We run dense pallet stores and maintain our own machines. We need a four-way pallet shuttle robot. It drives under a stored pallet, raises it, carries it along the lane, changes to the aisle rails with the load on, and sets it down elsewhere. People seldom enter the lanes, so a stranded machine must be able to put its pallet down and be pulled out, even with a flat battery. Our fitters must be able to change the battery and any drive without taking the frame apart. No oil or grease may reach rails or goods. The stores are dry and indoors.

Pallets are 1,100 to 1,500 mm wide across the lane and 1,000 to 1,300 mm deep along it, with 100 mm gaps between them. Both sets of rails are interrupted where they cross, and their tops are level.

| Need | Target or limit |
|---|---|
| Quantity | 300 a year |
| Payload | 1,500 kg; centre of load 50 mm off the middle daily, 100 mm at times |
| Underside of stored pallet | 170 mm above the lane rails; to be raised at least 20 mm |
| Lane rails | running surfaces 900 mm apart, middle to middle; guiding webs 950 mm apart |
| Aisle rails | inner faces 955 mm apart |
| Loaded speed | 1.5 m/s in lanes, 1.2 m/s in aisles; gains speed at 0.5 m/s² |
| Raising a pallet, or changing direction | 3 s at most, each |
| Emergency stop | controlled, category 1 to EN 60204-1; loaded standstill within 2 s |
| Own mass | 400 kg at most, for the store's elevators |
| Supply | 48 V site chargers; 8 h shift on one charge |
| Life | 1.5 million loaded changes of direction |

## Design

**What the rack leaves me**

The pallet's underside is 170 mm above the rail, and I must raise it 20. I make the machine 150 high with a 45 mm lift. The lifting faces then reach 195, 25 above the pallet's resting height. The webs are 950 apart, so I make it 940 over the tyres. The shortest pallet is 1,000 deep with 100 mm gaps, so lifting strips 1,066 long reach 33 mm into each gap and touch no neighbour.

I count on 310 kg of my own mass. Loaded, that is 1,810 kg × 9.81 = 17,750 N on the wheels, of which the pallet is 14,715 N. With the pallet 50 mm off both ways, the worst of four lifting points takes about 4.9 kN.

**Two short, heavy strokes in a flat body**

Both the lift and the change of direction move a heavy load a few centimetres and then hold it for a long time. Hydraulic cylinders would be small: at 100 bar, 3.7 kN needs a 22 mm bore. But they bring hoses and seals above the goods, and a held pallet can sink. Self-locking screws lose over half their work to friction and wear their nuts at every change. Ball screws run back, so the pallet would hang on a brake throughout each journey.

I choose cranks that turn 180° between dead centres. At either end the load has no lever on the shaft. The lift throw is 22.5 mm and the change throw 17.5, giving strokes of 45 and 35.

At mid-stroke the pallet alone needs 14,715 N × 0.0225 m = 331 N m, and the change 17,750 × 0.0175 = 311. With bush friction I estimate 375 and 380, and 445 with worn bushes. Each axis has a 750 W, 2.4 N m servo, a 75:1 planetary gearbox rated 160 N m, and a 12:36 gear pair. That gives about 470 N m after losses. At 3,000 rpm and 225:1, half a turn takes 2.25 s.

A rack over two gears keeps the left and right crank shafts in step. Three millimetres past either dead centre a dog on the rack meets a bronze guide, so the rack cannot leave its gears. The cranks for the change stand only 306 mm apart, and at mid-stroke their rollers stand 17.5 mm to one side. With the pallet 50 mm off both ways, one roller then takes 17.2 kN / 4 × 1.39 × 1.10 = 6.6 kN. Its 17 mm pin sees 6.6 kN × 10.5 mm / 482 mm³ = 144 MPa. The pins are one with their 42CrMo4 cranks, hardened and ground.

Four 60 mm rams carry two S355 strips, 112 × 10 with a 70 × 12 rib. With the load spread over 1 m, mid-span bending is 520 N m. That gives 83 MPa and about 2 mm of sag, or 2.5 with the pallet off centre. Each strip lies on a narrow ridge right above the ram's roller, and its screws have 0.4 mm of play, so the sag does not cock the rams.

**Which wheels move**

Lanes are where it travels under pallets, so the lane wheels stay fixed to the frame and rail shocks there bypass the cranks of the wheel change. The aisle wheels sit on two carriers. Swivelling one set of wheels would scrub loaded tyres and need a turning space at every crossing.

Raised, the aisle wheels' flanges clear the rails by 9 mm. Lowered, they lift the lane treads 21 mm clear. Their treads stand 72 mm outside the crank rollers, so each carrier tips with 8.9 kN × 72 mm = 640 N m. Two 25 mm posts take this, through bushes 78 apart: 4.1 kN a bush, or 11 MPa on its PTFE lining, and about 5 kN with the pallet 50 mm off both ways.

There are eight wheels each way, so a neighbour can bridge a rail gap. With 4.4 kN on one wheel, its axle sees 186 N m at the plate, 58 MPa in the 32 mm neck. Two 6205 bearings carry each wheel.

**Travel**

Rolling needs about 17,750 × 0.02 × 0.055 = 20 N m. Speeding up adds 1,810 × 0.5 × 0.055 = 50. One motor a side would mean two more drives, and a fault in one would skew the body against the webs. I use one 1,000 W, 3.2 N m servo per direction, with a through shaft to the far wheels.

The lanes have 12:1: 34 N m rated, 100 peak. The aisles have 15:1: 43 rated, 125 peak. Top speed takes 3,125 rpm; the motor allows 3,500. While accelerating, the lane gearbox gives 70 / 1.5 = 47 N m of its 60, and the aisle gearbox 70 of its 110.

Closed guards hold the travel gears' grease, and a rubber wiper on each driven wheel closes its opening.

**A frame of plates with many holes**

At 300 a year I want no press tools for the frame. Side, end and partition plates are 15 mm S355, laser-cut, with bearing seats bored afterwards. Dowels locate the joints, and the joints with several dowels are reamed together. Covers and deck are bent DC01 sheet. Gear guards and rack pockets are printed in PA12. Sixteen tyres a machine justify moulds, so TPU is moulded onto knurled C45 hubs. Shafts are turned 42CrMo4; gears are hobbed and case-hardened 16MnCr5.

The end plates are the hard pieces. In a lane they hang between the side plates; in an aisle they rest on the inner cranks, so every change bends them the other way. The aisle shaft also moves through them. I neck it to 17 mm there, which lets its slot end 11 mm above the plate's lower edge. The aisle motor's opening leaves ligaments of 11.4 and 9.6 mm in the front plate, so I back them with a second 15 mm plate.

**Power, cables, stopping, rescue**

A 48 V, 50 Ah lithium iron phosphate battery feeds four servo drives through an 80 A fuse and a contactor. Cables run under the deck, on shelves and in ducts clear of wheels and racks. Only the aisle motor's two cables move; they hang free for 175 mm, tied at both ends.

A stop button at either end first brakes by the motors. In a lane, at the 90 N m its gearbox allows and with no help from rolling drag, 90 / 0.055 / 1,810 = 0.90 m/s², or 1.66 s from full speed. Power goes off at 1.8 s; at 1.5 s it would leave the shuttle still rolling at 0.14 m/s. A rear socket takes outside power, so the shuttle can set down its pallet, raise its aisle wheels and be towed by the two eyes at either end.

**Building and mending it**

The partition gets its shafts, gears, racks and crank drives first. End plates and side plates close the frame. Then come cranks, rams, the carriers with their wheels, the lane drive, the lane wheels, floor, electrics and skin. The battery goes in last, through a hatch, onto four studs.

For the crank drives the deck, right cover, right strip and its gutter come off. The servo is unbolted first; two M8 screws, reached from above, then free the rest of the drive. The lane drive lifts out on a saddle held by two M8, once the deck, left cover, strip, gutter and the lead duct above it are off. The aisle servo is reached under the deck; its gearbox also needs both covers, the front buffers and fascia, two wheels and their gear guard off.

**Against the brief**

- Height: met, 151 mm over the hatch latch, under 170.
- Raising: not shown yet. 25 mm less about 2.5 of sag, and less up to 2 that the tyres can give and wear before the fascias touch, leaves 20.5 against 20. It has to be measured under full load, and the tyres changed before it falls below 20.
- Rails and pallet gaps: met, 940 over the tyres for the webs; 950 over the flanges' guiding faces for the aisle rails.
- Payload, centred or 50 mm off: to be tested. I estimate a stress swing of 75 MPa in the front plate's ligaments at 50 mm, where a cut edge bears 92 without end.
- Payload 100 mm off: to be tested. I estimate 105 MPa, above those 92, but such loads come only at times, and even at 105 MPa a cut edge lasts about 5 million × (92 / 105)³ = 3.4 million swings, against the 1.5 million changes asked.
- Speeds and acceleration: enough by the sums above; the motors' torque near 3,125 rpm is to be tested.
- Stroke times: 2.25 s plus ramps; to be tested against 3 s.
- Stop: 1.66 s calculated, or 1.69 at 344 kg; to be tested, with power off at 1.8 s. At peak the motors brake with three times their 3.2 N m, and losses add to it. The lane gearbox then carries at least 9.6 × 12 / 1.5 = 77 N m against its rated 60, and the aisle gearbox 9.6 × 15 = 144 against 110, so the drives limit braking to 90 and 110 N m at the wheels. Each end has its own button, as one at the rear alone is out of reach from the front of a lane.
- Mass: 310 kg planned; a sum of the pieces comes nearer 344. Either is under 400; the first one gets weighed.
- Quantity: the processes suit 300 a year; not costed.
- Chargers: open. The floor has a 50 A brush plate; the buyer has still to tell me whether the site's contacts suit it.
- Shift: 2,400 Wh / 8 h allows 300 W on average; to be tested on real work.
- Life: to be tested. The web under the shaft slot is the place to watch; its stress swing has to be worked out before release. So has the wear of the post bushes, which slide 1.5 million × 35 mm = 52.5 km.
- Battery and drive changes with the frame closed: met, though the aisle gearbox is slow to reach.
- Rescue: missed. With a flat battery in a lane it works only if the rear can be reached: the front has eyes, but no socket to free the brakes. It must get one, and the way of its lead to the rescue module, through the crowded room under the right gutter, has to be worked out. A failed lift drive cannot set the pallet down. The lift must get a self-locking hand drive usable under a pallet, whose room has to be worked out, and the sockets must free the lift servo's brake once that drive holds the load. A wheel change that fails 9 to 14 mm down leaves the flanges between the aisle rails while the lane treads still bear, so the shuttle can be towed neither way; it must get a hand drive and brake release too. The eyes cannot pull it along an aisle, so each side plate has an M12 hole, reached through the skirt, for a towing rod with a shoulder and 14 mm of thread. Rolling takes 17,750 × 0.02 = 355 N; even 2 kN bends the plate at the hole with only 174 N m, or 47 MPa. Under the lane drive's saddle the left plate is only 37.7 mm high; there 112 N m on 1,414 mm³ gives 79 MPa, still far below what S355 bears.
- Clean rails and goods: missed until the floor is sealed, then to be tested. The travel gears have guards and wipers, but the crank gears and racks run open, and the lift rack's ends pass out through the side plates, up to 451.5 mm from the middle. A closed pocket covers each opening. Its room ends at 453 and its wall at 454.5, 1.5 short of the skirt; its roof lies 0.8 above the rack and 0.2 under the lead duct. The floor lies under the gears and racks inside; to keep their grease, it and its charge plate must be bedded in sealant, which isn't in the model yet.

Besides the raising height, two margins stay thin. Worn bushes leave the crank drives 25 N m, or about 17 for the wheel change at 344 kg; the torque has to be measured on worn bushes, to set when they are changed. The fascias run 2 mm above the rail tops, less what the tyres give under load and lose by wear, so crossings must be level and clean. The gap left under full load has to be measured; with the raising height, it sets when tyres are changed.

To the buyer: the model that follows has neither the front socket, nor the hand drives of lift and wheel change with their brake releases, nor the floor's sealant. I release it for building only once these are in and the stress swing of the web under the shaft slot is worked out.

design.py (build123d, millimetres) builds the pieces and their assembly, and ends with product, the parts list, where each made piece names the folder of its shop programs. Its other words: bodies: what moves as one, the first standing still; joins: how the copies of a body hold; joints: a tree, each at 0 in the pose drawn; stops: copies that meet at the end of a range; loops: pins that close a linkage; couples: gears, screws, belts and cables; rolls: how it runs on the floor; cables: drawn only; order: each copy with the way it comes from, and how far; show: about six seconds of the product at work; along: threaded on before the wire is fixed; carries: the load of its use; yearly: how many are made in a year; spec: the ratings, loads, sizes and flows of such a product; drives: what moves each axis; tools: tool points with their payload; tolerances: datums, sizes and fits that matter, by piece. Part 1 of 5:

FILE: design.py
"""Four-way pallet shuttle, 1500 kg: lane travel along y, cross travel along x, wheel change and pallet lift by cranks."""
from math import acos, atan2, cos, degrees, pi, radians, sin, sqrt, tan

from build123d import *


# ---- Body
HALF_W, HALF_L, TOP = 468, 533, 150
COVER_IN, COVER_LOW, COVER_T, COVER_BEND = 350, 90, 1.5, 1
DECK_HALF, DECK_T, DECK_BEND = 234, 2, 1.5
BLACK_LOW, BLACK_TOP, REBATE, BLACK_BLEND = 12, 84, 2.5, 1.5
SKIRT_T, SKIRT_SINK, ARCH_R = 12, 8, 60
FASCIA_T, FASCIA_STEP, FASCIA_LIP = 6, 414, 112
FASCIA_LOW = 2  # kept above the tread line so that it also rolls on a floor
BUFFER_X, BUFFER_Z, BUFFER, BUFFER_EDGE, BUFFER_BOW = 384, 43, (48, 80, 20), 1, 3
BUFFER_BOLTS, BUFFER_SCREWS = [(0, 5), (0, -27)], [(-13, 33), (13, 33)]
BUFFER_BOLT_SINK, BUFFER_SCREW_SINK, BUFFER_WASHER = 11, 4.5, (6.4, 12, 1.6)
EDGE_EYE, EDGE_LENS = (34, 20, 12), (7, 8)  # let into each buffer's top, it looks up for a pallet that overhangs
EDGE_EYE_R, EDGE_EYE_PLAY, EDGE_LEAD_Z, EDGE_LEAD_HOLE = 4, 0.3, 71, 7
WINDOW_X, WINDOW_Y, WINDOW_D, GLUE_GAP = 387, 370, 28, 0.2
READER_Y, READER_D = 20, 50
GRILLE_X, GRILLE_Z, GRILLE_PITCH, GRILLE_SLOTS, GRILLE_SLOT = 428, 96.5, 6.5, 8, (50, 3)
RANGE_Z, RANGE_D, RANGE_SCREWS = 131, 27, [(-14, 106), (14, 106)]
CORNER_EYE, CORNER_EYE_D = (424, 50), 28
SIDE_EYE, SIDE_EYE_D = (-69, 48), 30
BUTTON, BUTTON_THREAD = (-440, 58), 16  # above a tow eye
STOP_AT, ANTENNA_AT, RESCUE_AT = (0, 48), (65, 48), (-60, 48)  # on the rear fascia; the front one has a stop button too
TOW_AT, TOW_EYE, TOW_BAR = (440, 18), (40, 20, 8), 7  # on both fascias, 2 kN the pair
SIDE_TOW, SIDE_TOW_D, SIDE_TOW_ACCESS = (0, 38), 12, 20  # an M12 in each side plate takes a towing rod through the skirt, 2 kN
HATCH_AT, HATCH, HATCH_R, HATCH_GAP = (45, 110), (340, 450), 15, 1
LATCH_AT, LATCH = (-5, 170), (90, 35)
LATCH_BITE = 5  # under the ledge
LEDGE_OUT, LEDGE_IN, TONGUE, TONGUE_X, TONGUE_REACH = 14, 8, (40, 36), 100, 5
OUTER_ARROW = [(176, 63), (352, 63), (319, 7), (311, 7), (333, 51), (176, 51)]
INNER_ARROW = [(219, 46), (324, 46), (303, 9), (296, 9), (310, 37), (219, 37)]
LIGHT_AT, LIGHT_BOX, LIGHT_POCKET, LIGHT_BOARD = (262, 36), (230, 64, 11), (186, 58, 6), (176, 54)
LIGHT_SCREW, LIGHT_BACK_SCREW = (156, 13), (369, 36)
LIGHT_BOARD_HOLES, LIGHT_LEAD_X, LIGHT_LEAD, LIGHT_POCKET_R = [(-70, 0), (20, 0)], -30, (8, 4.5), 5.5
STRIP_X, STRIP_W, STRIP_T, FACING_T = 292, 112, 10, 1
STRIP_END, STRIP_END_SCREW = (17, 3), 48
STRIP_LOW = TOP - FACING_T - STRIP_T
RIB = (70, 670, 12)
RAM_Y, RAM_SCREW = 404, 15
ROCKER, STRIP_SINK, STRIP_PLAY = (6, 1), 5, 0.4  # a strip lies on a ridge of each ram, and has this play under its screws' heads
SLEEVE = (8.4, 11, ROCKER[1] + STRIP_T - STRIP_SINK + STRIP_PLAY)
LIP_SEAT, LIP_Z, LIP_STUD, STUD_HOLE = HALF_L - REBATE, 102, (6, 6), 6.8  # deck and covers hook into the front fascia and are screwed to the rear one
DECK_FIX_X, COVER_FIX_X = (-120, 120), (368, 446)
GUTTER_Z, GUTTER_SCREWS_X = 131, (243, 341)
GUTTER_T, GUTTER_HALF, GUTTER_TROUGH, GUTTER_LOW, GUTTER_LIP, GUTTER_SLOPE = 1, 63, 42, 125, 7, 45  # closes the slot under each strip

# ---- Frame
PLATE, BASE, FLOOR_T, BOARD_T = 15, 7, 3, 1.6
SIDE_IN, SIDE_TOP, END_IN, END_TOP, WALL_IN = 393, 140, 338, 146, 109
SIDE_OUT, END_OUT, WALL_OUT, SIDE_HALF = SIDE_IN + PLATE, END_IN + PLATE, WALL_IN + PLATE, HALF_L - FASCIA_T
END_MID, WALL_MID, SIDE_MID = END_IN + PLATE / 2, WALL_IN + PLATE / 2, SIDE_IN + PLATE / 2
END_ROOT = 12  # an end plate bends both ways at each wheel change, so it steps down to the gutters with this radius
END_STEP = STRIP_X - GUTTER_HALF - END_ROOT
END_BOLTS_Z, WALL_BOLTS_Z, FASCIA_BOLTS_Z = (18, 61, 120), (18, 123), (32, 66)
DOWEL, DOWEL_DEPTH, END_DOWELS_Z, WALL_DOWELS_Z = 8, 11, (32, 100), (100,)  # two at a corner take the carriers' twist
SKIRT_BOLTS = [(-156, 21), (156, 21), (-470, 134), (470, 134)]
LANDS, LAND_TOP, HOIST_Y = [(80, 320), (420, 500)], TOP - COVER_T - 0.3, 270  # of the side plates, under the covers; four M8 take swivel eyes of 300 kg for hoisting
SPACER_SINK = 4
SPACER = (12, 7, HALF_W - SKIRT_T - SIDE_OUT + SPACER_SINK)
FLOOR_SIDE_Y, FLOOR_CROSS_X = (-285, 0, 285), (-345, 100, 315)
LEAD_Z, TRUNK_Y, END_LEAD_Z = 123, -175, 104
SHELF, SHELF_T, SHELF_SCREW, SHELF_SLOT = (16, 46, 17), 2, 11, 10  # width, reach and height of its foot
END_SHELVES = [(125, 111.5, 1), (-180, 141.5, -1), (-343, 99, 1)]  # x, z, and whether the cables lie on it or hang under it; the last holds the cross motor's loop
LEAD_CLIP, RANGE_LEAD_Z, LAMP_LEAD_Z = (16, 8, 5.5), 108, 96
LEAD_CLIPS = [(x, RANGE_LEAD_Z) for x in (70, 170, 260, 345)] + [(e * 310, LAMP_LEAD_Z) for e in (1, -1)]  # on each fascia's back
DUCT_AT, DUCT_L, DUCT_FOOT, DUCT_WALL, DUCT_WALL_AT = (272, LEAD_Z - 2.5), 336, 20, (168, 15), 22  # keeps the leads off wheels, gears and lift rack
DUCTS, DUCT_SCREWS = [(e * DUCT_AT[0], DUCT_AT[1]) for e in (1, -1)], [(e * 134, SHELF_SCREW) for e in (1, -1)]
PAD, PADS_X = (30, PLATE, 2), (-208, 202, 372)  # where cables cross the partition
DECK_PADS_X = (-200, 200)  # the same pads carry the deck on the front end plate; on the rear one lies the hatch's ledge
GROMMET_D, REAR_GROMMETS = 20, [(-190, 128), (190, 128)]
FRONT_GROMMET = REAR_GROMMETS[1]  # for the lead of the front stop button

# ---- Wheels and travel gears
WHEEL_R, HUB_R, CAP_R, CAP_SCREW_R = 55, 47, 43, 38
LANE_Y = (-396, -231, 231, 396)
HUB_AT, HUB_W, HUB_EDGE, TYRE_AT, TREAD, TYRE_EDGE, CAP_T = 18, 43, 0.5, 4, 40, 3, 2.5  # the tyre stands 1 proud of hub and cap
TYRE_RIB, RIM_KNURL = (6, 2), 0.4  # the rib keys the tyre sideways and the knurl against turning
FLANGE_R, FLANGE_TIP = 60, 2.5  # of the cross wheels, which it guides between their rails
FLANGE_AT = 1  # the flange stands this far off the hub's back, so that a wiper's lip can give
HUB_LIP, HUB_PILOT, GEAR_PILOT_PLAY, GEAR_BORE, GEAR_BOLT_R = 4, 45, 0.04, 38, 33
B6204, B6205, B6006, B6008, ROLLER = (20, 47, 14), (25, 52, 15), (30, 55, 13), (40, 68, 15), (17, 40, 21)  # ISO 15 and NUTR17: bore, outside, width
NEEDLE = (25, 33, 16)  # NK25/16
SEAT_6205, SEAT_6006 = (round(b[1] - 0.02, 2) for b in (B6205, B6006))  # N7, round a sliding inner ring
SEAT_NEEDLE = NEEDLE[1] - 0.04  # P7
SEAT_6204, SEAT_6008 = B6204[1], B6008[1]  # H7, round a pressed inner ring
JOURNAL_6204, JOURNAL_6008 = (round(b[0] + 0.01, 2) for b in (B6204, B6008))  # journals to k5
END_FLOAT, CRANK_FLOAT = 0.3, 0.5  # behind each end bearing of a travel shaft and of a crank shaft
SHIM = (20, 28, 1)  # DIN 988, under each bearing of a travel shaft; picked from 0.3 to 2 to give that float
AXLE_D, AXLE_FOOT, AXLE_SINK, AXLE_SCREW, WASHER = B6205[0], (48, 6), 5, 12, (32, 5)
AXLE_SHOULDER = HUB_AT + HUB_LIP
STACK_END = AXLE_SHOULDER + 2 * B6205[2]
MODULE, BACKLASH, TEETH, LANE_TEETH, CRANK_TEETH, CRANK_SHIFT = 2.5, 0.15, 36, 24, 12, 0.4  # all gears run in NLGI 2 grease
PITCH, GEAR_R = pi * MODULE, MODULE * TEETH / 2
GEAR_AT, GEAR_END, PINION_END, SHAFT_END, BOSS, SHAFT_D, SEAT_LIP = 2, 14, 19, 41, 1, 25, 2  # from the plate's face
LANE_SHAFT = ((LANE_Y[2] + LANE_Y[3]) / 2, WHEEL_R + sqrt((2 * GEAR_R) ** 2 - ((LANE_Y[3] - LANE_Y[2]) / 2) ** 2))
LANE_MESH, LANE_RISE = MODULE * (TEETH + LANE_TEETH) / 2, 26
LANE_MOTOR = (LANE_Y[2] - sqrt(LANE_MESH ** 2 - LANE_RISE ** 2), WHEEL_R + LANE_RISE)
CROSS_Z, CROSS_SHAFT, CROSS_MOTOR_ANGLE = 69, (-232, 63), 15.5  # raised, the cross treads are 14 clear and their flanges 9; lowered, the lane treads 21
SLOT_W = SHAFT_D + 6  # the cross shaft rises and falls in slots of the three cross plates
NECK_D, NECK_L, NECK_R, NECK_PLAY = 17, PLATE + 6, 20, 1.5  # it is necked in the end plates, whose slots end this play under it
CROSS_X = tuple(sorted(s * CROSS_SHAFT[0] + k * sqrt((2 * GEAR_R) ** 2 - (CROSS_Z - CROSS_SHAFT[1]) ** 2) for s in (1, -1) for k in (1, -1)))
CROSS_MOTOR = (CROSS_X[1] + 2 * GEAR_R * cos(radians(CROSS_MOTOR_ANGLE)), CROSS_Z + 2 * GEAR_R * sin(radians(CROSS_MOTOR_ANGLE)))
GUARD_GAP, GUARD_WALL, GUARD_SKIN, GUARD_BACK_T, GUARD_LUG, HOOD_GAP = 1, 2.5, 1.5, 1, (6, 2), 0.2  # a closed guard keeps each gear train's grease in
GUARD_FACE = GEAR_END + GUARD_GAP + GUARD_SKIN
WIPER, GEAR_NECK = (78, 101, HUB_AT - GUARD_FACE), 82  # clamped between a wheel's gear and its hub, it closes the guard's opening
HOOD_SCREWS = [(0, 41), (-20, 36)]
SADDLE_HALF, SADDLE_LOW, SADDLE_PLAY, SADDLE_SEAT, SADDLE_EAR = 36, 45, 0.3, 125, (68, 13)  # the lane drive lifts out of the left side plate on this
SADDLE_DOWEL, SADDLE_BOLT, MILL_ROOM = 47, 60, 7  # the last: beside a milled seat on a plate's edge, for the cutter
MOTOR_PLAY, DOUBLER_X = 1.5, (-168, 48)  # round the cross motor in the front end plate, whose two ligaments a doubler backs
DOUBLER_BOLTS = [(x, z) for x in (-153, 35) for z in (18, 134)] + [(-113, 56), (12, 76)]
DOUBLER_DOWELS = [(x, z) for x in (-112, 5) for z in (15, 138)]

# ---- Lift and wheel change
LIFT_THROW, CHANGE_THROW, CRANK_Z = 22.5, 17.5, 56
LIFT_SPAN, CHANGE_SPAN = 73, 39  # rack teeth between the two shafts
LIFT_X = (278 - LIFT_SPAN * PITCH, 278)
CHANGE_X = (-CHANGE_SPAN * PITCH / 2, CHANGE_SPAN * PITCH / 2)
CRANK_MESH = MODULE * ((TEETH + CRANK_TEETH) / 2 + CRANK_SHIFT)
LIFT_MOTOR, CHANGE_MOTOR = (LIFT_X[1] + CRANK_MESH, CRANK_Z), (CHANGE_X[1] + CRANK_MESH, CRANK_Z)
CRANK_SHAFT_D, CRANK_GEAR_W, CRANK_HUB, CRANK_WEB, CRANK_RIM, CROSS_PIN, CROSS_PIN_AT = B6006[0], 52, 34, 14, 13.5, 8, 8.5
CRANK_SHAFT_FIT = CRANK_SHAFT_D - 0.02  # g6: it slides through its bearings, gear and cranks
LIFT_BOSS = (26, 11)  # it carries a lift roller so far into its ram that the whole tread bears
PIN_JOURNAL, PIN_FILLET, PIN_GROOVE, PIN_END = ROLLER[0] + 0.01, 0.5, (16.2, 1.1), 1.2  # k5; groove to DIN 471
PIN_L = ROLLER[2] + PIN_GROOVE[1] + PIN_END
LIFT_SEAT = END_OUT + SEAT_LIP  # outer face of a lift crank's bearing
HOUSING_D, HOUSING_L, HOUSING_PILOT, HOUSING_BOLT_R = 92, 42, 56, 38
CHANGE_SEAT = LIFT_SEAT + HOUSING_L
SLOT_H = ROLLER[1] + 0.2
GEAR_GAP, CLIP_T = 3, 1.5  # on both sides of a crank gear, with a circlip in it
GEAR_ROOM = CRANK_GEAR_W + 2 * GEAR_GAP
CASE_ENDS, CASE_HALF, CASE_R, CASE_STEP, CASE_POCKET, CASE_SINK = (-34, CRANK_MESH + 45), 41, 8, 50, 46, 16  # from the crank shaft
CASE_BOLTS, CASE_DOWELS = [(CRANK_MESH + 12, j * 32) for j in (1, -1)], [(CRANK_MESH - 3, j * 33) for j in (1, -1)]
ADAPTER_L, ADAPTER_PILOT, ADAPTER_SHOULDER, ADAPTER_EAR, ADAPTER_TOP, NEEDLE_LIP = 30, 44, 39, 28, 61, 1  # the change rack passes over its shoulder
ADAPTER_BOLTS, ADAPTER_DOWEL = [(-17, 50), (17, 50)], (0, 50)  # above the gearbox, where a key reaches them
PINION_COLLAR, PINION_BODY, PINION_NECK = (46, 3), 30, 13  # the hob runs out over neck and body
RACK_W, RACK_BACK, RACK_PLAY, RACK_Z = 30, 15.5, 0.3, CRANK_Z + GEAR_R
RACK_LAND = (5, 3.5)  # a plain strip beside the teeth, on which the rack slides: its width, and its height over the pitch line
SLIPPER, SLIPPER_SCREWS, SLIPPER_Z = (40, 52, 8), [(-12, 0), (12, 0)], RACK_Z + RACK_BACK + RACK_PLAY / 2  # it backs a rack right over each mesh
RACK_STROKE, OVERRUN = pi * GEAR_R, 3  # past either dead centre, a rack's dog meets a guide
POCKET_AT, POCKET, POCKET_WALL, POCKET_ROOF = (WALL_OUT + 18.25, RACK_Z - 5), (39.5, 21.3, 45), 1.5, 1  # it covers the lift rack's end outside a side plate, 0.2 under the lead duct and 1.5 off the skirt
POCKET_FOOT, POCKET_SCREWS = (13, 2), [(-12, -7), (12, -7)]
DOG, DOG_SCREWS, DOG_X = (28, RACK_W - 1, 12), [(-7, 0), (7, 0)], {"lift": -13, "change": 0}  # at mid-stroke
RACK_GUIDE, RACK_GUIDE_BOLT = (26, 45, RACK_W + RACK_LAND[0] + 5), 16
TOOTH_ROOM = 1  # under the tips, in a guide
RACK_MID, STOP_GUIDE = RACK_Z + (RACK_BACK - MODULE) / 2, (RACK_STROKE + DOG[0] + RACK_GUIDE[0]) / 2 + OVERRUN
GUIDES_X = {"lift": (-232, DOG_X["lift"] - STOP_GUIDE, DOG_X["lift"] + STOP_GUIDE, 197), "change": (-STOP_GUIDE, STOP_GUIDE)}
SWITCH, SWITCH_HOLES, SWITCH_OFF = (10, 36, 8), [(0, -3.5), (0, 3.5)], 79  # each sees the dog in the last 6 of its way
SWITCHES_X = {name: (x - SWITCH_OFF, x + SWITCH_OFF) for name, x in DOG_X.items()}
RAM_D, RAM_SLOT_FLOOR, RAM_BUSH_D, RAM_GUIDE_LOW = 60, -1.5, 65, 98
RAM_FIT, RAM_TOP = RAM_D - 0.05, STRIP_LOW - ROCKER[1]  # f7
ROCKER_AT = RAM_Y - (LIFT_SEAT + BOSS + CRANK_WEB + LIFT_BOSS[1] + ROLLER[2] / 2)  # right over the roller
RAM_GUIDE = (80, RAM_Y - END_OUT + 39, 40)
TAB_HALF, TAB_ROOT = RAM_GUIDE[0] / 2 + 3, 10  # an end plate's tab behind each ram guide has round roots against fatigue, which end in the gutter's notch
RAM_GUIDE_BOLTS, RAM_GUIDE_DOWELS = [(i * 28, z) for i in (-1, 1) for z in (9, 29)], [(-12, 19), (12, 19)]
CARRIER_IN, CARRIER_LOW, CARRIER_HALF = 437, 24, 389
CARRIER_OUT = CARRIER_IN + PLATE
TRACK, TRACK_DROP, TRACK_CORNER, TRACK_SLOT, TRACK_R, TRACK_Z = (96, 86, 20), 6, 4, 66, 10, CRANK_Z + CHANGE_THROW  # its middle lies below its slot's
TRACK_X = tuple(x - CHANGE_THROW / 2 for x in CHANGE_X)
TRACK_BOLTS, TRACK_DOWELS = [(i * 38, j * 34 - TRACK_DROP) for i in (-1, 1) for j in (-1, 1)], [(-18, 28.5), (18, 28.5)]
POST_X, POST_Y, POST_D, POST_BUSH_D, POST_FLAT, POST_LOW = 366, 405, 25, 28, (8.4, 1.5), BASE
POST_FIT, POST_SEAT = POST_D - 0.03, POST_D - 0.02  # f7, and the bore that holds it
LUG, LUG_PLAY, BRACKET_BACK, NOSE = 15, 1, 8, 26  # the cranks' dead centres end the stroke, not the lugs
BRACKET, BRACKET_LOW = (44, CARRIER_IN - POST_Y + 21, NOSE + 2 * (CHANGE_THROW + LUG + LUG_PLAY)), POST_LOW + 2 * CHANGE_THROW
BRACKET_BOLTS = [(i * 11, z) for i in (-1, 1) for z in (LUG / 2, BRACKET[2] - LUG / 2)]
POST_L = BRACKET[2] + 2 * CHANGE_THROW
POST_MID = POST_LOW + POST_L / 2  # a block's nose holds the post there, and the bracket's two bushes run above and below it
BLOCK, BLOCK_FOOT = (44, POST_Y - END_OUT + 22, 90), 23
BLOCK_BOLTS, BLOCK_DOWELS, NOSE_Z = [(0, z) for z in (10, 45, 80)], [(0, 27.5), (0, 62.5)], 55
BLOCK_LOW = POST_MID - NOSE_Z

# ---- Bought drives: body, length, pilot, bolt circle, shaft, its end from the flange, key
SIZE_80, SIZE_90 = (80, 111, 60, 70, 20, 33.5, 25), (90, 140, 68, 80, 22, 26, 22)
SPLINES, SPLINE_ROOT, SPLINE_PLAY, SOCKET_DEPTH = 16, 19.5, 0.15, 26  # size 90 has a spline to DIN 5480, W22 x 1.25, drawn with straight flanks
OUTPUT_SHOULDER, PINION_HUB_D = 4, 36  # a pinion's hub reaches through its plate, to bear on the whole key
SERVO, SERVO_PILOT, SERVO_BOLT_R, SERVO_SHAFT, SERVO_FLANGE = 80, 70, 45, 19, 8  # 80 mm servo flange
TRAVEL_SERVO_L, CRANK_SERVO_L, ANGLE_BOX = 145, 130, (75, 41)  # short ten-pole servos: each has room behind it to draw its shaft
POWER_PLUG, ENCODER_PLUG = 45, 15  # from the motor's rear end
ARM_T, ARM_SPINE, ARM_REACH, ARM_Z, ARM_TIE = 2, 52, 104, (23, 39), 96  # on the cross motor's flange, it carries the moving end of the cable loop
LANE_RATIO, CROSS_RATIO, CRANK_RATIO = 8, 15, 75
MOTOR_CABLE, ENCODER_CABLE, TRUNK_CABLE = 12, 5, 5

# ---- Electrics
BATTERY_AT, BATTERY, BATTERY_FOOT, BATTERY_FOOT_T, BATTERY_STUD = (1, 124), (230, 348, 129), 10, 8, 6
BATTERY_LEAD_IN, BATTERY_KEY = 4.5, 20  # a cone under each foot finds its stud; one foot stands aside, so that it seats one way only
BATTERY_BOLTS = [(i * (BATTERY[0] / 2 - BATTERY_FOOT), j * (BATTERY[1] / 2 - BATTERY_FOOT) - BATTERY_KEY * (i + j == 2)) for i in (-1, 1) for j in (-1, 1)]
BATTERY_POWER_Y, BATTERY_CHARGE_Y, BATTERY_PLUG_Z, BATTERY_PLUG, BATTERY_SIGNAL, SIGNAL_PLUG = 63, 260, 116, 25, (-20, 124), (24, 16, 18)
DRIVE_X, DRIVE_Y, DRIVE, SUPPLY_Z = 58, (-205, -237, -269, -301), (110, 28, 70), 95
DRIVE_PORTS = {"supply": ((42, 0), (26, 20, 27)), "motor": ((15, 0), (20, 20, 24)), "encoder": ((-4, 9), (12, 10, 18)), "second encoder": ((-4, -9), (12, 10, 18)),
               "limits": ((-20, 0), (12, 12, 18)), "stop out": ((-37, 7), (10, 12, 18)), "stop in": ((-49, 7), (10, 12, 18)),
               "bus out": ((-37, -7), (10, 12, 18)), "bus in": ((-49, -7), (10, 12, 18))}  # place and size of each plug on its top
CHOPPER_AT, CHOPPER = (147, -253), (40, 96, 28)
POWER_AT, POWER_L = (281, -268), 136
SIGNAL_AT, SIGNAL_TRAY, SIGNAL_PILLARS = (-173, 144), (106, 296), [(x, y) for x in (-23, 46) for y in (-140, 140)]  # the control tray, beside the battery
PILLAR, PILLAR_THREAD = (8, 90), 13
FUSE_AT, FUSE = (131, 125), (26, 50, 26)  # under the hatch, next to the battery's plug
TRAY_W, TRAY_H, TRAY_FOOT, TRAY_T = 174, 74, 20, 3
TRAY_TOP = BASE + TRAY_H
TRAY_BOLTS = [(i * (TRAY_W + TRAY_FOOT + 2) / 2, j * 50) for i in (-1, 1) for j in (-1, 1)]
EAR, EAR_T, MODULE_STUD = 6, 3, 4  # a module's screws or studs stand EAR beyond its case
BUS_AT, BUS = (-68, 0), (26, 112, 26)  # from here to CONTROL: place on its tray, and size
CONTACTOR_AT, CONTACTOR = (-22, -34), (40, 44, 30)
RESCUER_AT, RESCUER = (38, -34), (50, 26, 26)
PRECHARGE_AT, PRECHARGE = (30, -3), (36, 22, 24)
RELAY_AT, RELAY = (20, 45), (90, 40, 23)
CONVERTER_AT, CONVERTER = (0, 56), (60, 44, 22)
RADIO_AT, RADIO = (0, 106), (50, 44, 20)
CONTROL_AT, CONTROL, STANDOFF = (0, -52), (160, 96), 10
CONTROL_HOLES = [(-54, -25), (0, -25), (54, -25), (-64, 40), (64, 40)]
CONTROL_PORTS, CONTROL_PORT_Y = [60 - 20 * k for k in range(7)], -36
CHARGER_AT, CHARGER, CHARGER_COLLAR, CHARGE_PAD, CHARGE_PAD_X = (345, 279), (70, 90, 16), (60, 80), (18, 64, FLOOR_T), 14  # the collar keeps the pads 8 from the floor's steel
SENSOR_HUB_AT, SENSOR_HUB, HUB_ROWS, HUB_COLUMNS, HUB_PLUG = (0, 96), (70, 68, 46), (LEAD_Z, 110, 82), (9, 24, 39), (10, 18)  # M8 plugs on both ends
EYE, EYE_HOLES, LOOK_DOWN = (20, 32, 12), 11, (60, 28)
LASER, LASER_HOLES = (32, 32, 46), 10
CORNER_LASER_Y = SIDE_HALF - 2 - LASER[2] / 2
READER, READER_Z = (44, 24, 26), 118
SOUNDER_AT, SOUNDER = (488, 108), (30, 28, 20)

LEAD_IN = 0.5
CLEAR = {3: 3.4, 4: 4.5, 5: 5.5, 6: 6.6, 8: 9, 12: 13.5}
COUNTERBORE = {4: (8, 4.5), 6: (11, 6.5), 8: (14, 8.5)}
UP, DOWN, RIGHT, LEFT, BACK, FRONT = (0, 0, 1), (0, 0, -1), (1, 0, 0), (-1, 0, 0), (0, 1, 0), (0, -1, 0)
ON_FLOOR, BELOW = (Align.CENTER, Align.CENTER, Align.MIN), (Align.CENTER, Align.CENTER, Align.MAX)
FLIP = Rot(180, 0, 0)


# ---- Features
def level(points, z):
    return [(x, y, z) for x, y in points]


def around(centre, points):
    return [(centre[0] + x, centre[1] + y) for x, y in points]


def four(radius, centre=(0, 0)):
    return around(centre, [(i * radius / sqrt(2), j * radius / sqrt(2)) for i in (-1, 1) for j in (-1, 1)])


def ears(size, centre=(0, 0)):
    """A module's two screws, beyond the ends of its longer side."""
    reach = max(size[:2]) / 2 + EAR
    return around(centre, [(i * reach, 0) if size[0] >= size[1] else (0, i * reach) for i in (-1, 1)])


def mouths(points, out):
    return Locations(*[Plane(p, z_dir=out) for p in points])


def hole(points, d, depth, out=UP):
    """Plain, reamed or tapped holes in a face that looks along out."""
    with mouths(points, out):
        Cylinder(d / 2, depth, align=BELOW, mode=Mode.SUBTRACT)


def bored(points, d, depth, out=UP):
    """A bore that fits, with its lead-in."""
    hole(points, d, depth, out)
    with mouths(points, out):
        Cone(d / 2, d / 2 + LEAD_IN, LEAD_IN, align=BELOW, mode=Mode.SUBTRACT)


def dowel_holes(points, out=UP):
    """Blind, reamed down to the drill's point."""
    hole(points, DOWEL, DOWEL_DEPTH, out)
    with mouths([Vector(p) - Vector(out) * DOWEL_DEPTH for p in points], out):
        Cone(0, DOWEL / 2, 0.3 * DOWEL, align=BELOW, mode=Mode.SUBTRACT)


def counterbored(points, m, depth, out=UP, head=None):
    hole(points, CLEAR[m], depth, out)
    hole(points, *(head or COUNTERBORE[m]), out)


def countersunk(points, m, depth, out=UP):
    """For ISO 10642 heads."""
    with mouths(points, out):
        CounterSinkHole(CLEAR[m] / 2, 1.12 * m, depth, 90)


def stud(points, d, length, out=UP):
    with mouths(points, out):
        Cylinder(d / 2, length, align=ON_FLOOR)


def block(x0, x1, y0, y1, z0, z1, mode=Mode.ADD):
    with Locations(((x0 + x1) / 2, (y0 + y1) / 2, (z0 + z1) / 2)):
        Box(abs(x1 - x0), abs(y1 - y0), abs(z1 - z0), mode=mode)


def opening(x0, x1, y0, y1, radius, mode=Mode.SUBTRACT):
    with Locations(((x0 + x1) / 2, (y0 + y1) / 2)):
        RectangleRounded(abs(x1 - x0), abs(y1 - y0), radius, mode=mode)


def outline(points, radius=0, plane=Plane.XY):
    with BuildSketch(plane) as sketch:
        Polygon(*points, align=None)
        if radius:
            fillet(sketch.vertices(), radius)
    return sketch.sketch


def folded(path, t, bend, plane):
    """The section of a sheet that is bent along this middle line."""
    path = [Vector(p) for p in path]
    ways = [(b - a).normalized() for a, b in zip(path, path[1:])]
    normals = [Vector(-w.Y, w.X) * (t / 2) for w in ways]
    shifts = [normals[0], *((a + b) / (1 + u.dot(v)) for a, b, u, v in zip(normals, normals[1:], ways, ways[1:])), normals[-1]]
    with BuildSketch(plane) as sketch:
        Polygon(*[p + n for p, n in zip(path, shifts)], *reversed([p - n for p, n in zip(path, shifts)]), align=None)
        for p, a, b in zip(path[1:], ways, ways[1:]):
            for spot, radius in ((p + (b - a) * (t / 2), bend), (p - (b - a) * (t / 2), bend + t)):
                fillet(sketch.vertices().sort_by_distance(spot)[0], radius)
    return sketch.sketch


def mirrored(half):
    """A whole outline from its right half."""
    return half + [(-x, y) for x, y in reversed(half)]


def turned(corners):
    """Revolves (radius, z) corners about z; a third number is that corner's chamfer."""
    points = []
    for k, (r, z, *edge) in enumerate(corners):
        neighbours = (corners[k - 1], corners[(k + 1) % len(corners)]) if edge else ()
        points += [tuple(Vector(r, z) + (Vector(*n[:2]) - Vector(r, z)).normalized() * edge[0])[:2] for n in neighbours] or [(r, z)]
    revolve(outline(points, plane=Plane.XZ), Axis.Z)


def ring(bore, outside, length, edge=0.5):
    with BuildPart() as part:
        turned([(bore / 2, 0, edge), (outside / 2, 0, edge), (outside / 2, length, edge), (bore / 2, length, edge)])
    return part.part


def toothed(teeth, shift=0):
    """Involute outline, 20 degrees, with a tooth on +x."""
    pitch_r = MODULE * teeth / 2
    base_r, tip_r, root_r = pitch_r * cos(radians(20)), pitch_r + MODULE * (1 + shift), pitch_r - MODULE * (1.25 - shift)
    involute = lambda r: tan(acos(min(base_r / r, 1))) - acos(min(base_r / r, 1))
    half = lambda r: (PITCH / 2 + 2 * shift * MODULE * tan(radians(20)) - BACKLASH) / (2 * pitch_r) + involute(pitch_r) - involute(r)
    start_r = max(base_r, root_r + 0.5)
    flank = [(r, half(r)) for r in (start_r, (2 * start_r + tip_r) / 3, tip_r)]
    spot, foot, step = lambda r, a: (r * cos(a), r * sin(a)), flank[0][1], 2 * pi / teeth
    with BuildLine() as tooth:
        Line(spot(root_r, -foot), spot(start_r, -foot))
        ThreePointArc(*[spot(r, -a) for r, a in flank])
        ThreePointArc(spot(tip_r, -flank[2][1]), spot(tip_r, 0), spot(*flank[2]))
        ThreePointArc(*[spot(r, a) for r, a in reversed(flank)])
        Line(spot(start_r, foot), spot(root_r, foot))
        ThreePointArc(spot(root_r, foot), spot(root_r, step / 2), spot(root_r, step - foot))
    return Face(Wire([place * edge for place in PolarLocations(0, teeth).local_locations for edge in tooth.edges()]))


def spline_corners(play=0):
    """The outline of a size 90 gearbox's spline, with a tooth on +x."""
    step, root, tip = 2 * pi / SPLINES, SPLINE_ROOT / 2 - play, SIZE_90[4] / 2 - play
    return [(r * cos((k + share) * step), r * sin((k + share) * step)) for k in range(SPLINES) for r, share in ((root, -1 / 3), (tip, -1 / 6), (tip, 1 / 6), (root, 1 / 3))]


def key_size(d):
    """DIN 6885: width, height, depth in the shaft, depth in the hub."""
    return (6, 6, 3.5, 2.8) if d <= 22 else (8, 7, 4, 3.3)


def key_slot(d, z, length):
    """The outline of a key on its seat, on the +x side of a shaft."""
    with BuildSketch(Plane.YZ.offset(d / 2 - key_size(d)[2])) as sketch:
        with Locations((0, z)):
            SlotOverall(length, key_size(d)[0], rotation=90)
    return sketch.sketch


def gearbox_seat(centre):
    """Pilot, shaft hole and sunk screws in a plate; a travel gearbox lies on its face z = 0."""
    hole(level([centre], 0), PINION_HUB_D + 2, PLATE, DOWN)
    bored(level([centre], 0), SIZE_80[2], 3.5, DOWN)
    counterbored(level(four(SIZE_80[3] / 2, centre), PLATE), 6, PLATE)


def bearing_seat(centres, d, depth, z=PLATE, out=UP, lip=7):
    """Open to the face at z, with a lip to stop on."""
    hole(level(centres, z), round(d) - lip, PLATE, out)
    bored(level(centres, z), d, depth, out)


def needle_seat(centre, z):
    bearing_seat([centre], SEAT_NEEDLE, PLATE - NEEDLE_LIP, z, DOWN, 4)


def axle_seats(centres):
    bored(level(centres, PLATE), AXLE_FOOT[0], AXLE_SINK)
    countersunk(level(centres, 0), AXLE_SCREW, PLATE, DOWN)


def cross_plate_edges(way, bolts_z, dowels_z):
    """What an end plate and the partition have alike: ends that are milled square and to length, tapped and dowelled, and holes for floor and gutters."""
    for s in (1, -1):
        block(s * (SIDE_IN - 2), s * SIDE_IN, BASE, GUTTER_Z, 0, PLATE)
        hole([(s * SIDE_IN, z, PLATE / 2) for z in bolts_z], 8, 14, (s, 0, 0))
        dowel_holes([(s * SIDE_IN, z, PLATE / 2) for z in dowels_z], (s, 0, 0))
        hole([(s * x, GUTTER_Z, PLATE / 2) for x in GUTTER_SCREWS_X], 5, 11, BACK)
    hole([(way * x, BASE, PLATE / 2) for x in FLOOR_CROSS_X], 4, 10, FRONT)


# ---- Frame. A plate lies in x and y, with y as the height above the floor and its outer face up
def side_dowels(s):
    return [(e * END_MID, z) for e in (1, -1) for z in END_DOWELS_Z] + [(-s * WALL_MID, z) for z in WALL_DOWELS_Z]


def lane_train(s):
    """The gears on a side plate as (centre, teeth, is a wheel's), and the screws of their guard."""
    gears = [((s * LANE_Y[2], WHEEL_R), TEETH, True), ((s * LANE_SHAFT[0], LANE_SHAFT[1]), TEETH, False), ((s * LANE_Y[3], WHEEL_R), TEETH, True)]
    lugs = [beside_gear(gears[k][0], s, angle) for k, angle in ((0, 215), (1, 270), (2, 325), (2, 45))]
    return gears + [(SADDLE_AT, LANE_TEETH, False)] * (s < 0), lugs


def cross_train(s):
    """The same on a carrier."""
    gears = [((s * CROSS_X[0], CROSS_Z), TEETH, True), ((s * CROSS_SHAFT[0], CROSS_SHAFT[1]), TEETH, False), ((s * CROSS_X[1], CROSS_Z), TEETH, True)]
    gears += [(CROSS_MOTOR, TEETH, False)] * (s > 0)
    return gears, [beside_gear(gears[k][0], s, angle) for k, angle in ((0, 180), (0, 320), (2, 220), (3, 300) if s > 0 else (2, 0))]


def guard_r(teeth):
    return MODULE * (teeth / 2 + 1) + GUARD_GAP + GUARD_WALL


def beside_gear(centre, s, angle):
    reach = guard_r(TEETH) + 4.5
    return centre[0] + s * reach * cos(radians(angle)), centre[1] + reach * sin(radians(angle))


SADDLE_AT = (-LANE_MOTOR[0], LANE_MOTOR[1])


def on_saddle_seat(off):
    return [(SADDLE_AT[0] + e * off, SADDLE_SEAT, PLATE / 2) for e in (1, -1)]


def side_plate(s):
    """s is 1 on the right and -1 on the left; the plate's x is s times the product's y."""
    with BuildPart() as part:
        with BuildSketch():
            opening(-SIDE_HALF, SIDE_HALF, BASE, SIDE_TOP, 2, Mode.ADD)
            opening(-s * (WALL_OUT - 1.5), -s * (WALL_OUT + RACK_W + RACK_LAND[0] + 3), RACK_Z - 5, RACK_Z + RACK_BACK + 1, 3)  # the lift rack runs through
            for e in (1, -1):
                for start, end in LANDS:
                    opening(e * start, e * end, SIDE_TOP - 10, LAND_TOP, 2, Mode.ADD)
                opening(e * (SIDE_HALF - 12), e * (SIDE_HALF + 12), END_LEAD_Z - 10, END_LEAD_Z + 10, 5)  # lamp and range sensor leads
            with Locations((-WINDOW_Y, LEAD_Z), (WINDOW_Y, LEAD_Z)):
                Circle(6, mode=Mode.SUBTRACT)
            with Locations((s * TRUNK_Y, LEAD_Z)):
                Circle(GROMMET_D / 2, mode=Mode.SUBTRACT)
            if s > 0:
                opening(READER_Y - 38, READER_Y + 38, READER_Z, SIDE_TOP + 10, 3)
            else:
                opening(SADDLE_AT[0] - SADDLE_HALF - SADDLE_PLAY, SADDLE_AT[0] + SADDLE_HALF + SADDLE_PLAY, SADDLE_LOW - SADDLE_PLAY, TOP + 10, 5)
                opening(SADDLE_AT[0] - SADDLE_EAR[0] - MILL_ROOM, 5 - LANDS[0][0], SADDLE_SEAT, TOP + 10, 2)
        extrude(amount=PLATE)
        axle_seats([(y, WHEEL_R) for y in LANE_Y])
        bearing_seat([(s * LANE_SHAFT[0], LANE_SHAFT[1])], SEAT_6204, PLATE - SEAT_LIP + END_FLOAT)
        counterbored([(e * END_MID, z, PLATE) for e in (1, -1) for z in END_BOLTS_Z] + [(-s * WALL_MID, z, PLATE) for z in WALL_BOLTS_Z], 8, PLATE)
        hole(level(side_dowels(s), PLATE), DOWEL, PLATE)
        hole(level(SKIRT_BOLTS, PLATE), 6, PLATE)
        hole(level(SKIRT_BOLTS, PLATE), SPACER[0] + 0.2, SPACER_SINK)
        hole(level(ears(SENSOR_HUB, SENSOR_HUB_AT) + [p for duct in DUCTS for p in around(duct, DUCT_SCREWS)] + lane_train(s)[1] + around((-s * POCKET_AT[0], POCKET_AT[1]), POCKET_SCREWS), PLATE), 4, PLATE)
        hole(level([SIDE_TOW], PLATE), SIDE_TOW_D, PLATE)
        hole([(y, z + i * EYE_HOLES, PLATE) for y, z in (LOOK_DOWN, (-WINDOW_Y, LEAD_Z), (WINDOW_Y, LEAD_Z)) for i in (1, -1)], 3, PLATE)
        countersunk([(y + i * LASER_HOLES, z, 0) for y, z in (SIDE_EYE, (-CORNER_LASER_Y, CORNER_EYE[1])) for i in (1, -1)], 4, PLATE, DOWN)
        if s < 0:
            dowel_holes(on_saddle_seat(SADDLE_DOWEL), BACK)
            hole(on_saddle_seat(SADDLE_BOLT), 8, 17, BACK)
            hole(level(ears(SOUNDER, SOUNDER_AT), PLATE), 4, PLATE)
        else:
            hole([(y, READER_Z, PLATE / 2) for y, _ in ears(READER, (READER_Y, 0))], 4, 10, BACK)
        for e in (1, -1):
            hole([(e * SIDE_HALF, z, PLATE / 2) for z in FASCIA_BOLTS_Z], 6, 14, (e, 0, 0))
            hole([(e * HOIST_Y, LAND_TOP, PLATE / 2)], 8, 19, BACK)
        hole([(y, BASE, PLATE / 2) for y in FLOOR_SIDE_Y], 4, 10, FRONT)
    return part.part


def make_right_side_plate():
    return side_plate(1)


def make_left_side_plate():
    return side_plate(-1)


def make_lane_saddle():
    """It lies as the left side plate does, and its ears are dowelled and screwed down on that plate."""
    x, top = SADDLE_AT[0], SADDLE_SEAT + SADDLE_EAR[1]
    with BuildPart() as part:
        with BuildSketch():
            opening(x - SADDLE_HALF, x + SADDLE_HALF, SADDLE_LOW, top, 5, Mode.ADD)
            opening(x - SADDLE_EAR[0], x + SADDLE_EAR[0], SADDLE_SEAT, top, 1, Mode.ADD)
            for e in (1, -1):
                opening(x + e * SADDLE_HALF, x + e * (SADDLE_HALF + MILL_ROOM - 1), SADDLE_SEAT - 5, SADDLE_SEAT + 2, 1)
        extrude(amount=PLATE)
        gearbox_seat(SADDLE_AT)
        hole(level(around(SADDLE_AT, HOOD_SCREWS) + around(DUCTS[1], DUCT_SCREWS[:1]), PLATE), 4, PLATE)
        hole(on_saddle_seat(SADDLE_DOWEL), DOWEL, SADDLE_EAR[1], FRONT)
        hole(on_saddle_seat(SADDLE_BOLT), CLEAR[8], SADDLE_EAR[1], FRONT)
    return part.part


def motor_opening():
    """The cross motor rises and falls here, and its plugs pass on assembly."""
    (x, z), half = CROSS_MOTOR, SERVO / 2 + MOTOR_PLAY
    with BuildSketch() as sketch:
        opening(x - half, x + half, z - 2 * CHANGE_THROW - half, z + half, 8 + MOTOR_PLAY, Mode.ADD)
        opening(x - SERVO / 2 - 16, x, z - 11, z + 11, 3, Mode.ADD)
    return sketch.sketch


def cross_shaft_slot(s, under=SLOT_W / 2):
    """under: how far it reaches below the axis of the lowered shaft."""
    head, foot = CROSS_SHAFT[1] + SLOT_W / 2, CROSS_SHAFT[1] - 2 * CHANGE_THROW - under
    with BuildSketch() as sketch:
        with Locations((s * CROSS_SHAFT[0], (head + foot) / 2)):
            SlotOverall(head - foot, SLOT_W, rotation=90)
    return sketch.sketch


def neck_slot(s):
    """The whole shaft passes its head on assembly; the web under its foot is an end plate's lower chord."""
    return cross_shaft_slot(s, NECK_D / 2 + NECK_PLAY)


END_PLATE_BOLTS, END_PLATE_DOWELS = ([p for e in (1, -1) for p in around((e * STRIP_X, RAM_GUIDE_LOW), ram) + around((e * POST_X, BLOCK_LOW), post)]
                                     for ram, post in ((RAM_GUIDE_BOLTS, BLOCK_BOLTS), (RAM_GUIDE_DOWELS, BLOCK_DOWELS)))
PARTITION_DOWELS = [p for x in (LIFT_X[1], CHANGE_X[1]) for p in around((x, CRANK_Z), CASE_DOWELS)] + around(LIFT_MOTOR, [ADAPTER_DOWEL])

def end_plate(s):
    """s is 1 at the front and -1 at the rear; the plate's x is s times the product's x."""
    guide_top = RAM_GUIDE_LOW + RAM_GUIDE[2]
    is_root = lambda corner: abs(abs(corner.X) - END_STEP) + abs(corner.Y - GUTTER_Z) < 0.01
    with BuildPart() as part:
        with BuildSketch() as sketch:
            add(outline(mirrored([(SIDE_IN, BASE), (SIDE_IN, GUTTER_Z), (STRIP_X + TAB_HALF, GUTTER_Z), (STRIP_X + TAB_HALF, guide_top), (STRIP_X - TAB_HALF, guide_top),
                                  (STRIP_X - TAB_HALF, GUTTER_Z), (END_STEP, GUTTER_Z), (END_STEP, END_TOP)])))
            fillet(sketch.vertices().filter_by(is_root, reverse=True), 1)
            fillet(sketch.vertices().filter_by(is_root), END_ROOT)
            with Locations(*mirrored([(STRIP_X + e * TAB_HALF, GUTTER_Z + TAB_ROOT) for e in (1, -1)])):
                Circle(TAB_ROOT, mode=Mode.SUBTRACT)
            add(neck_slot(s), mode=Mode.SUBTRACT)
            if s > 0:
                add(motor_opening(), mode=Mode.SUBTRACT)
                with Locations(FRONT_GROMMET):
                    Circle(GROMMET_D / 2, mode=Mode.SUBTRACT)
            else:
                opening(-80, 80, 35, 115, 15)
                with Locations(*REAR_GROMMETS):
                    Circle(GROMMET_D / 2, mode=Mode.SUBTRACT)
        extrude(amount=PLATE)
        bearing_seat([(s * x, CRANK_Z) for x in LIFT_X], SEAT_6008, PLATE - SEAT_LIP + CRANK_FLOAT)
        for x in CHANGE_X:
            bored([(x, CRANK_Z, PLATE)], HOUSING_PILOT, PLATE)
            counterbored(level(four(HOUSING_BOLT_R, (x, CRANK_Z)), 0), 8, PLATE, DOWN)
        counterbored(level(END_PLATE_BOLTS, 0), 8, PLATE, DOWN)
        hole(level(END_PLATE_DOWELS, PLATE), DOWEL, PLATE)
        if s > 0:
            hole([(x, z + up * SHELF_SCREW, PLATE) for x, z, up in END_SHELVES], 4, PLATE)
            hole(level(DOUBLER_BOLTS, PLATE), 8, PLATE)
            hole(level(DOUBLER_DOWELS, PLATE), DOWEL, PLATE)
        cross_plate_edges(s, END_BOLTS_Z, END_DOWELS_Z)
    return part.part


def make_front_end_plate():
    return end_plate(1)


def make_rear_end_plate():
    return end_plate(-1)


def make_doubler():
    """It lies as the front end plate does, with its top on that plate's inner face. With it the ligaments' stress swings by 50 MPa, or 75 with the pallet 50 off centre; a cut edge bears 92."""
    with BuildPart() as part:
        with BuildSketch():
            opening(*DOUBLER_X, BASE + 0.5, END_TOP, 5, Mode.ADD)
            add(motor_opening(), mode=Mode.SUBTRACT)
            opening(DOUBLER_X[0] - 20, CHANGE_X[0] + 27, CRANK_Z - 24, END_TOP - 30, 12)  # round the change shaft
            opening(DOUBLER_X[1] - 22, DOUBLER_X[1] + 20, BASE + 28, END_TOP - 28, 12)
        extrude(amount=PLATE)
        counterbored(level(DOUBLER_BOLTS, 0), 8, PLATE, DOWN)
        hole(level(DOUBLER_DOWELS, PLATE), DOWEL, PLATE)
    return part.part


def make_partition():
    """The lift's gears run on its outer face, and those of the wheel change on z = 0."""
    with BuildPart() as part:
        with BuildSketch():
            opening(-SIDE_IN, SIDE_IN, BASE, GUTTER_Z, 1, Mode.ADD)
            for e in (1, -1):
                opening(e * STRIP_X - GUTTER_TROUGH - 1, e * STRIP_X + GUTTER_TROUGH + 1, SLIPPER_Z, TOP, 2)
            for x in CHANGE_X:
                opening(x - SLIPPER[0] / 2 - MILL_ROOM, x + SLIPPER[0] / 2 + MILL_ROOM, SLIPPER_Z, TOP, 2)
            add(cross_shaft_slot(1), mode=Mode.SUBTRACT)
            opening(-48, 48, 25, 110, 15)
        extrude(amount=PLATE)
        bearing_seat([(x, CRANK_Z) for x in LIFT_X], SEAT_6006, B6006[2])
        bearing_seat([(x, CRANK_Z) for x in CHANGE_X], SEAT_6006, B6006[2], 0, DOWN)
        bored(level([LIFT_MOTOR], 0), ADAPTER_PILOT, PLATE, DOWN)
        hole(level(around(LIFT_MOTOR, ADAPTER_BOLTS), PLATE), 8, PLATE)
        hole([(x + side, SLIPPER_Z, PLATE / 2) for x in LIFT_X + CHANGE_X for side, _ in SLIPPER_SCREWS], 6, 13, BACK)
        needle_seat(CHANGE_MOTOR, 0)
        hole(level(around((LIFT_X[1], CRANK_Z), CASE_BOLTS), PLATE), 8, PLATE)
        counterbored(level(around((CHANGE_X[1], CRANK_Z), CASE_BOLTS), PLATE), 8, PLATE)
        hole(level(PARTITION_DOWELS, PLATE), DOWEL, PLATE)
        hole([(x, RACK_MID + j * RACK_GUIDE_BOLT, PLATE) for xs in GUIDES_X.values() for x in xs for j in (1, -1)], 8, PLATE)
        hole([(x, GUTTER_Z, PLATE / 2 + side) for xs in SWITCHES_X.values() for x in xs for _, side in SWITCH_HOLES], 3, 8, BACK)
        cross_plate_edges(1, WALL_BOLTS_Z, WALL_DOWELS_Z)
    return part.part


FLOOR_SCREWS = ([(s * SIDE_MID, y) for s in (1, -1) for y in FLOOR_SIDE_Y] + [(x, y) for y in (-END_MID, -WALL_MID, END_MID) for x in FLOOR_CROSS_X])
PILLARS = around(SIGNAL_AT, SIGNAL_PILLARS) + ears(FUSE, FUSE_AT)
FLOOR_STUDS = around(POWER_AT, TRAY_BOLTS) + PILLARS + [p for y in DRIVE_Y for p in ears(DRIVE, (DRIVE_X, y))] + ears(CHARGER, CHARGER_AT) + ears(CHOPPER, CHOPPER_AT)
POWER_STUDS = ears(BUS, BUS_AT) + ears(CONTACTOR, CONTACTOR_AT) + ears(RESCUER, RESCUER_AT) + ears(PRECHARGE, PRECHARGE_AT) + ears(RELAY, RELAY_AT)
CONTROL_STANDOFFS = around(CONTROL_AT, [(-y, x) for x, y in CONTROL_HOLES])  # the board's plugs lie along the hatch
CONTROL_STUDS = ears(CONVERTER, CONVERTER_AT) + ears(RADIO, RADIO_AT)


def make_floor():
    with BuildPart() as part:
        with BuildSketch():
            opening(-SIDE_OUT, SIDE_OUT, -END_OUT, END_OUT, 3, Mode.ADD)
            with Locations(CHARGER_AT):
                RectangleRounded(CHARGER_COLLAR[0] + 2, CHARGER_COLLAR[1] + 2, 4, mode=Mode.SUBTRACT)
        extrude(amount=FLOOR_T)
        countersunk(level(FLOOR_SCREWS, 0), 4, FLOOR_T, DOWN)
        hole(level(around(BATTERY_AT, BATTERY_BOLTS), FLOOR_T), BATTERY_STUD, FLOOR_T)
        hole(level(FLOOR_STUDS, FLOOR_T), MODULE_STUD, FLOOR_T)
    return part.part


def make_power_tray():
    half, high = (TRAY_W - TRAY_T) / 2, TRAY_H - TRAY_T / 2
    with BuildPart() as part:
        extrude(folded(mirrored([(TRAY_W / 2 + TRAY_FOOT, TRAY_T / 2), (half, TRAY_T / 2), (half, high)]), TRAY_T, TRAY_T, Plane.XZ), POWER_L / 2, both=True)
        hole(level(TRAY_BOLTS, TRAY_T), CLEAR[4], TRAY_T)
        hole(level(POWER_STUDS, TRAY_H), MODULE_STUD, TRAY_T)
    return part.part


def make_control_tray():
    with BuildPart() as part:
        with BuildSketch():
            RectangleRounded(*SIGNAL_TRAY, 3)
        extrude(amount=TRAY_T)
        hole(level(SIGNAL_PILLARS, TRAY_T), CLEAR[4], TRAY_T)
        hole(level(CONTROL_STUDS, TRAY_T), MODULE_STUD, TRAY_T)
        hole(level(CONTROL_STANDOFFS, TRAY_T), 4.2, TRAY_T)
    return part.part


ARM_SCREWS = [p for p in four(SERVO_BOLT_R) if p[0] < 0]


def make_loop_arm():
    """The motor's axis is z; its fork lies round the motor's body, under two of the flange's screws."""
    low, high, flat = *ARM_Z, SERVO / 2
    corner, tip = flat * tan(radians(22.5)), 25
    fork = [(-tip, high), (-tip, flat + corner - tip), (-flat, corner)]
    with BuildPart() as part:
        with BuildSketch():
            add(outline([*fork, *[(x, -y) for x, y in reversed(fork)], (-ARM_SPINE, -high), (-ARM_SPINE, low), (-ARM_REACH, low), (-ARM_REACH, high)], 1.5))
        extrude(amount=ARM_T)
        hole(level(ARM_SCREWS, ARM_T), CLEAR[6], ARM_T)
    return part.part


def make_lead_shelf():
    """Its foot lies on z = 0, and the cables on y = 0."""
    t = SHELF_T
    with BuildPart() as part:
        extrude(folded([(SHELF[2], t / 2), (-t / 2, t / 2), (-t / 2, SHELF[1])], t, t, Plane.YZ), SHELF[0] / 2, both=True)
        hole([(0, SHELF_SCREW, t)], CLEAR[4], t)
        block(-2.5, 2.5, -t, 0, SHELF_SLOT - 2.5, SHELF_SLOT, Mode.SUBTRACT)
    return part.part


def make_lead_duct():
    """Its feet lie on z = 0, and the leads on y = 0; the wall stands between them and the shaft gear, and the skirt closes the other side."""
    t, end, wall = SHELF_T, DUCT_L / 2, DUCT_WALL[0] / 2
    with BuildPart() as part:
        extrude(folded([(DUCT_WALL[1], DUCT_WALL_AT), (-t / 2, DUCT_WALL_AT), (-t / 2, SHELF[1])], t, t, Plane.YZ), wall, both=True)
        block(-end, end, -t, 0, DUCT_WALL_AT + 2.5 * t, SHELF[1])
        for x, _ in DUCT_SCREWS:
            e = 1 if x > 0 else -1
            block(e * (wall + t), e * end, -t, 0, 3 * t, SHELF[1])
            extrude(folded([(SHELF[2], t / 2), (-t / 2, t / 2), (-t / 2, SHELF[1])], t, t, Plane.YZ.offset(x)), DUCT_FOOT / 2, both=True)
        hole(level(DUCT_SCREWS, t), CLEAR[4], t)
    return part.part


# ---- Skin
def arches():
    with BuildSketch() as sketch:
        with Locations(*[(y, 0) for y in LANE_Y]):
            SlotCenterToCenter(2 * WHEEL_R, 2 * ARCH_R, rotation=90)
    return sketch.sketch


def rebate(t):
    """Deck and covers hang over this; its shoulder is rounded."""
    with BuildSketch(Plane.YZ) as section:
        with Locations((BLACK_TOP - BLACK_BLEND, t - REBATE)):
            Rectangle(TOP, REBATE, align=Align.MIN)
        opening(0, BLACK_TOP, 0, t, BLACK_BLEND)
    extrude(section.sketch, HALF_L, both=True, mode=Mode.SUBTRACT)


def make_skirt():
    with BuildPart() as part:
        with BuildSketch():
            opening(-SIDE_HALF, SIDE_HALF, BLACK_LOW, TOP - COVER_T, 1, Mode.ADD)
            add(arches(), mode=Mode.SUBTRACT)
            with Locations(SIDE_EYE):
                Circle(SIDE_EYE_D / 2, mode=Mode.SUBTRACT)
            with Locations(SIDE_TOW):
                Circle(SIDE_TOW_ACCESS / 2, mode=Mode.SUBTRACT)
        extrude(amount=SKIRT_T)
        rebate(SKIRT_T)
        counterbored(level(SKIRT_BOLTS, SKIRT_T), 6, SKIRT_T, head=(11, SKIRT_SINK))
    return part.part


def make_skirt_spacer():
    with BuildPart() as part:
        stud([(0, 0, 0)], SPACER[0], SPACER[2])
        hole([(0, 0, SPACER[2])], SPACER[1], SPACER[2])
    return part.part


def arrow(points, play=0):
    """An arrow about the middle of its light: round at the bar's end and at the leg's."""
    with BuildSketch() as sketch:
        Polygon(*around((-LIGHT_AT[0], -LIGHT_AT[1]), points), align=None)
        for spot, radius in zip(around((-LIGHT_AT[0], -LIGHT_AT[1]), points), (4, 1.5, 2.5, 2, 1.5, 4)):
            fillet(sketch.vertices().sort_by_distance(spot)[0], radius)
        if play:
            offset(amount=-play)
    return sketch.sketch


LIP_FIXINGS = [(x, LIP_Z) for x in (*DECK_FIX_X, *COVER_FIX_X, *(-x for x in COVER_FIX_X))]


def fascia(buttons, lip_holes, wings=()):
    """wings: corners of what rises under the strips."""
    with BuildPart() as part:
        with BuildSketch():
            add(outline(mirrored([(FASCIA_STEP, FASCIA_LOW), (FASCIA_STEP, BLACK_LOW), (HALF_W, BLACK_LOW), (HALF_W, BLACK_TOP), (HALF_W - 4, BLACK_TOP), (HALF_W - 4, FASCIA_LIP), *wings]), 1))
            for points in (OUTER_ARROW, INNER_ARROW):
                cut = Pos(LIGHT_AT) * arrow(points)
                add([cut, Rot(0, 180, 0) * cut], mode=Mode.SUBTRACT)
            with Locations(CORNER_EYE):
                Circle(CORNER_EYE_D / 2, mode=Mode.SUBTRACT)
        extrude(amount=FASCIA_T)
        with BuildSketch(Plane.XZ):
            RectangleRounded(2 * HALF_W, 2 * FASCIA_T, BLACK_BLEND)
        extrude(amount=-TOP, mode=Mode.INTERSECT)  # the body's corners are rounded
        rebate(FASCIA_T)
        hole(level(buttons, FASCIA_T), BUTTON_THREAD, FASCIA_T)
        countersunk(level(RANGE_SCREWS, FASCIA_T - REBATE), 3, FASCIA_T)
        hole(level(LIP_FIXINGS, FASCIA_T - REBATE), lip_holes, FASCIA_T)
        for e in (1, -1):
            hole(level(around((e * BUFFER_X, BUFFER_Z), BUFFER_BOLTS), FASCIA_T), 6, FASCIA_T)
            hole(level(around((e * BUFFER_X, BUFFER_Z), BUFFER_SCREWS), FASCIA_T), 4, FASCIA_T)
            hole([(e * BUFFER_X, EDGE_LEAD_Z, FASCIA_T)], EDGE_LEAD_HOLE, FASCIA_T)
            countersunk([(e * SIDE_MID, z, FASCIA_T) for z in FASCIA_BOLTS_Z] + [(e * LIGHT_BACK_SCREW[0], LIGHT_BACK_SCREW[1], FASCIA_T)], 6, FASCIA_T)
            counterbored([(e * LIGHT_SCREW[0], LIGHT_SCREW[1], FASCIA_T)], 6, FASCIA_T, head=(14, 3.5))
    return part.part


def make_fascia():
    return fascia([BUTTON, STOP_AT], STUD_HOLE)


def make_rear_fascia():
    high = TOP - STRIP_END[0] - 1
    return fascia([STOP_AT, ANTENNA_AT, RESCUE_AT], 5, [(COVER_IN - 1, FASCIA_LIP), (COVER_IN - 1, high), (DECK_HALF + 1, high), (DECK_HALF + 1, FASCIA_LIP)])
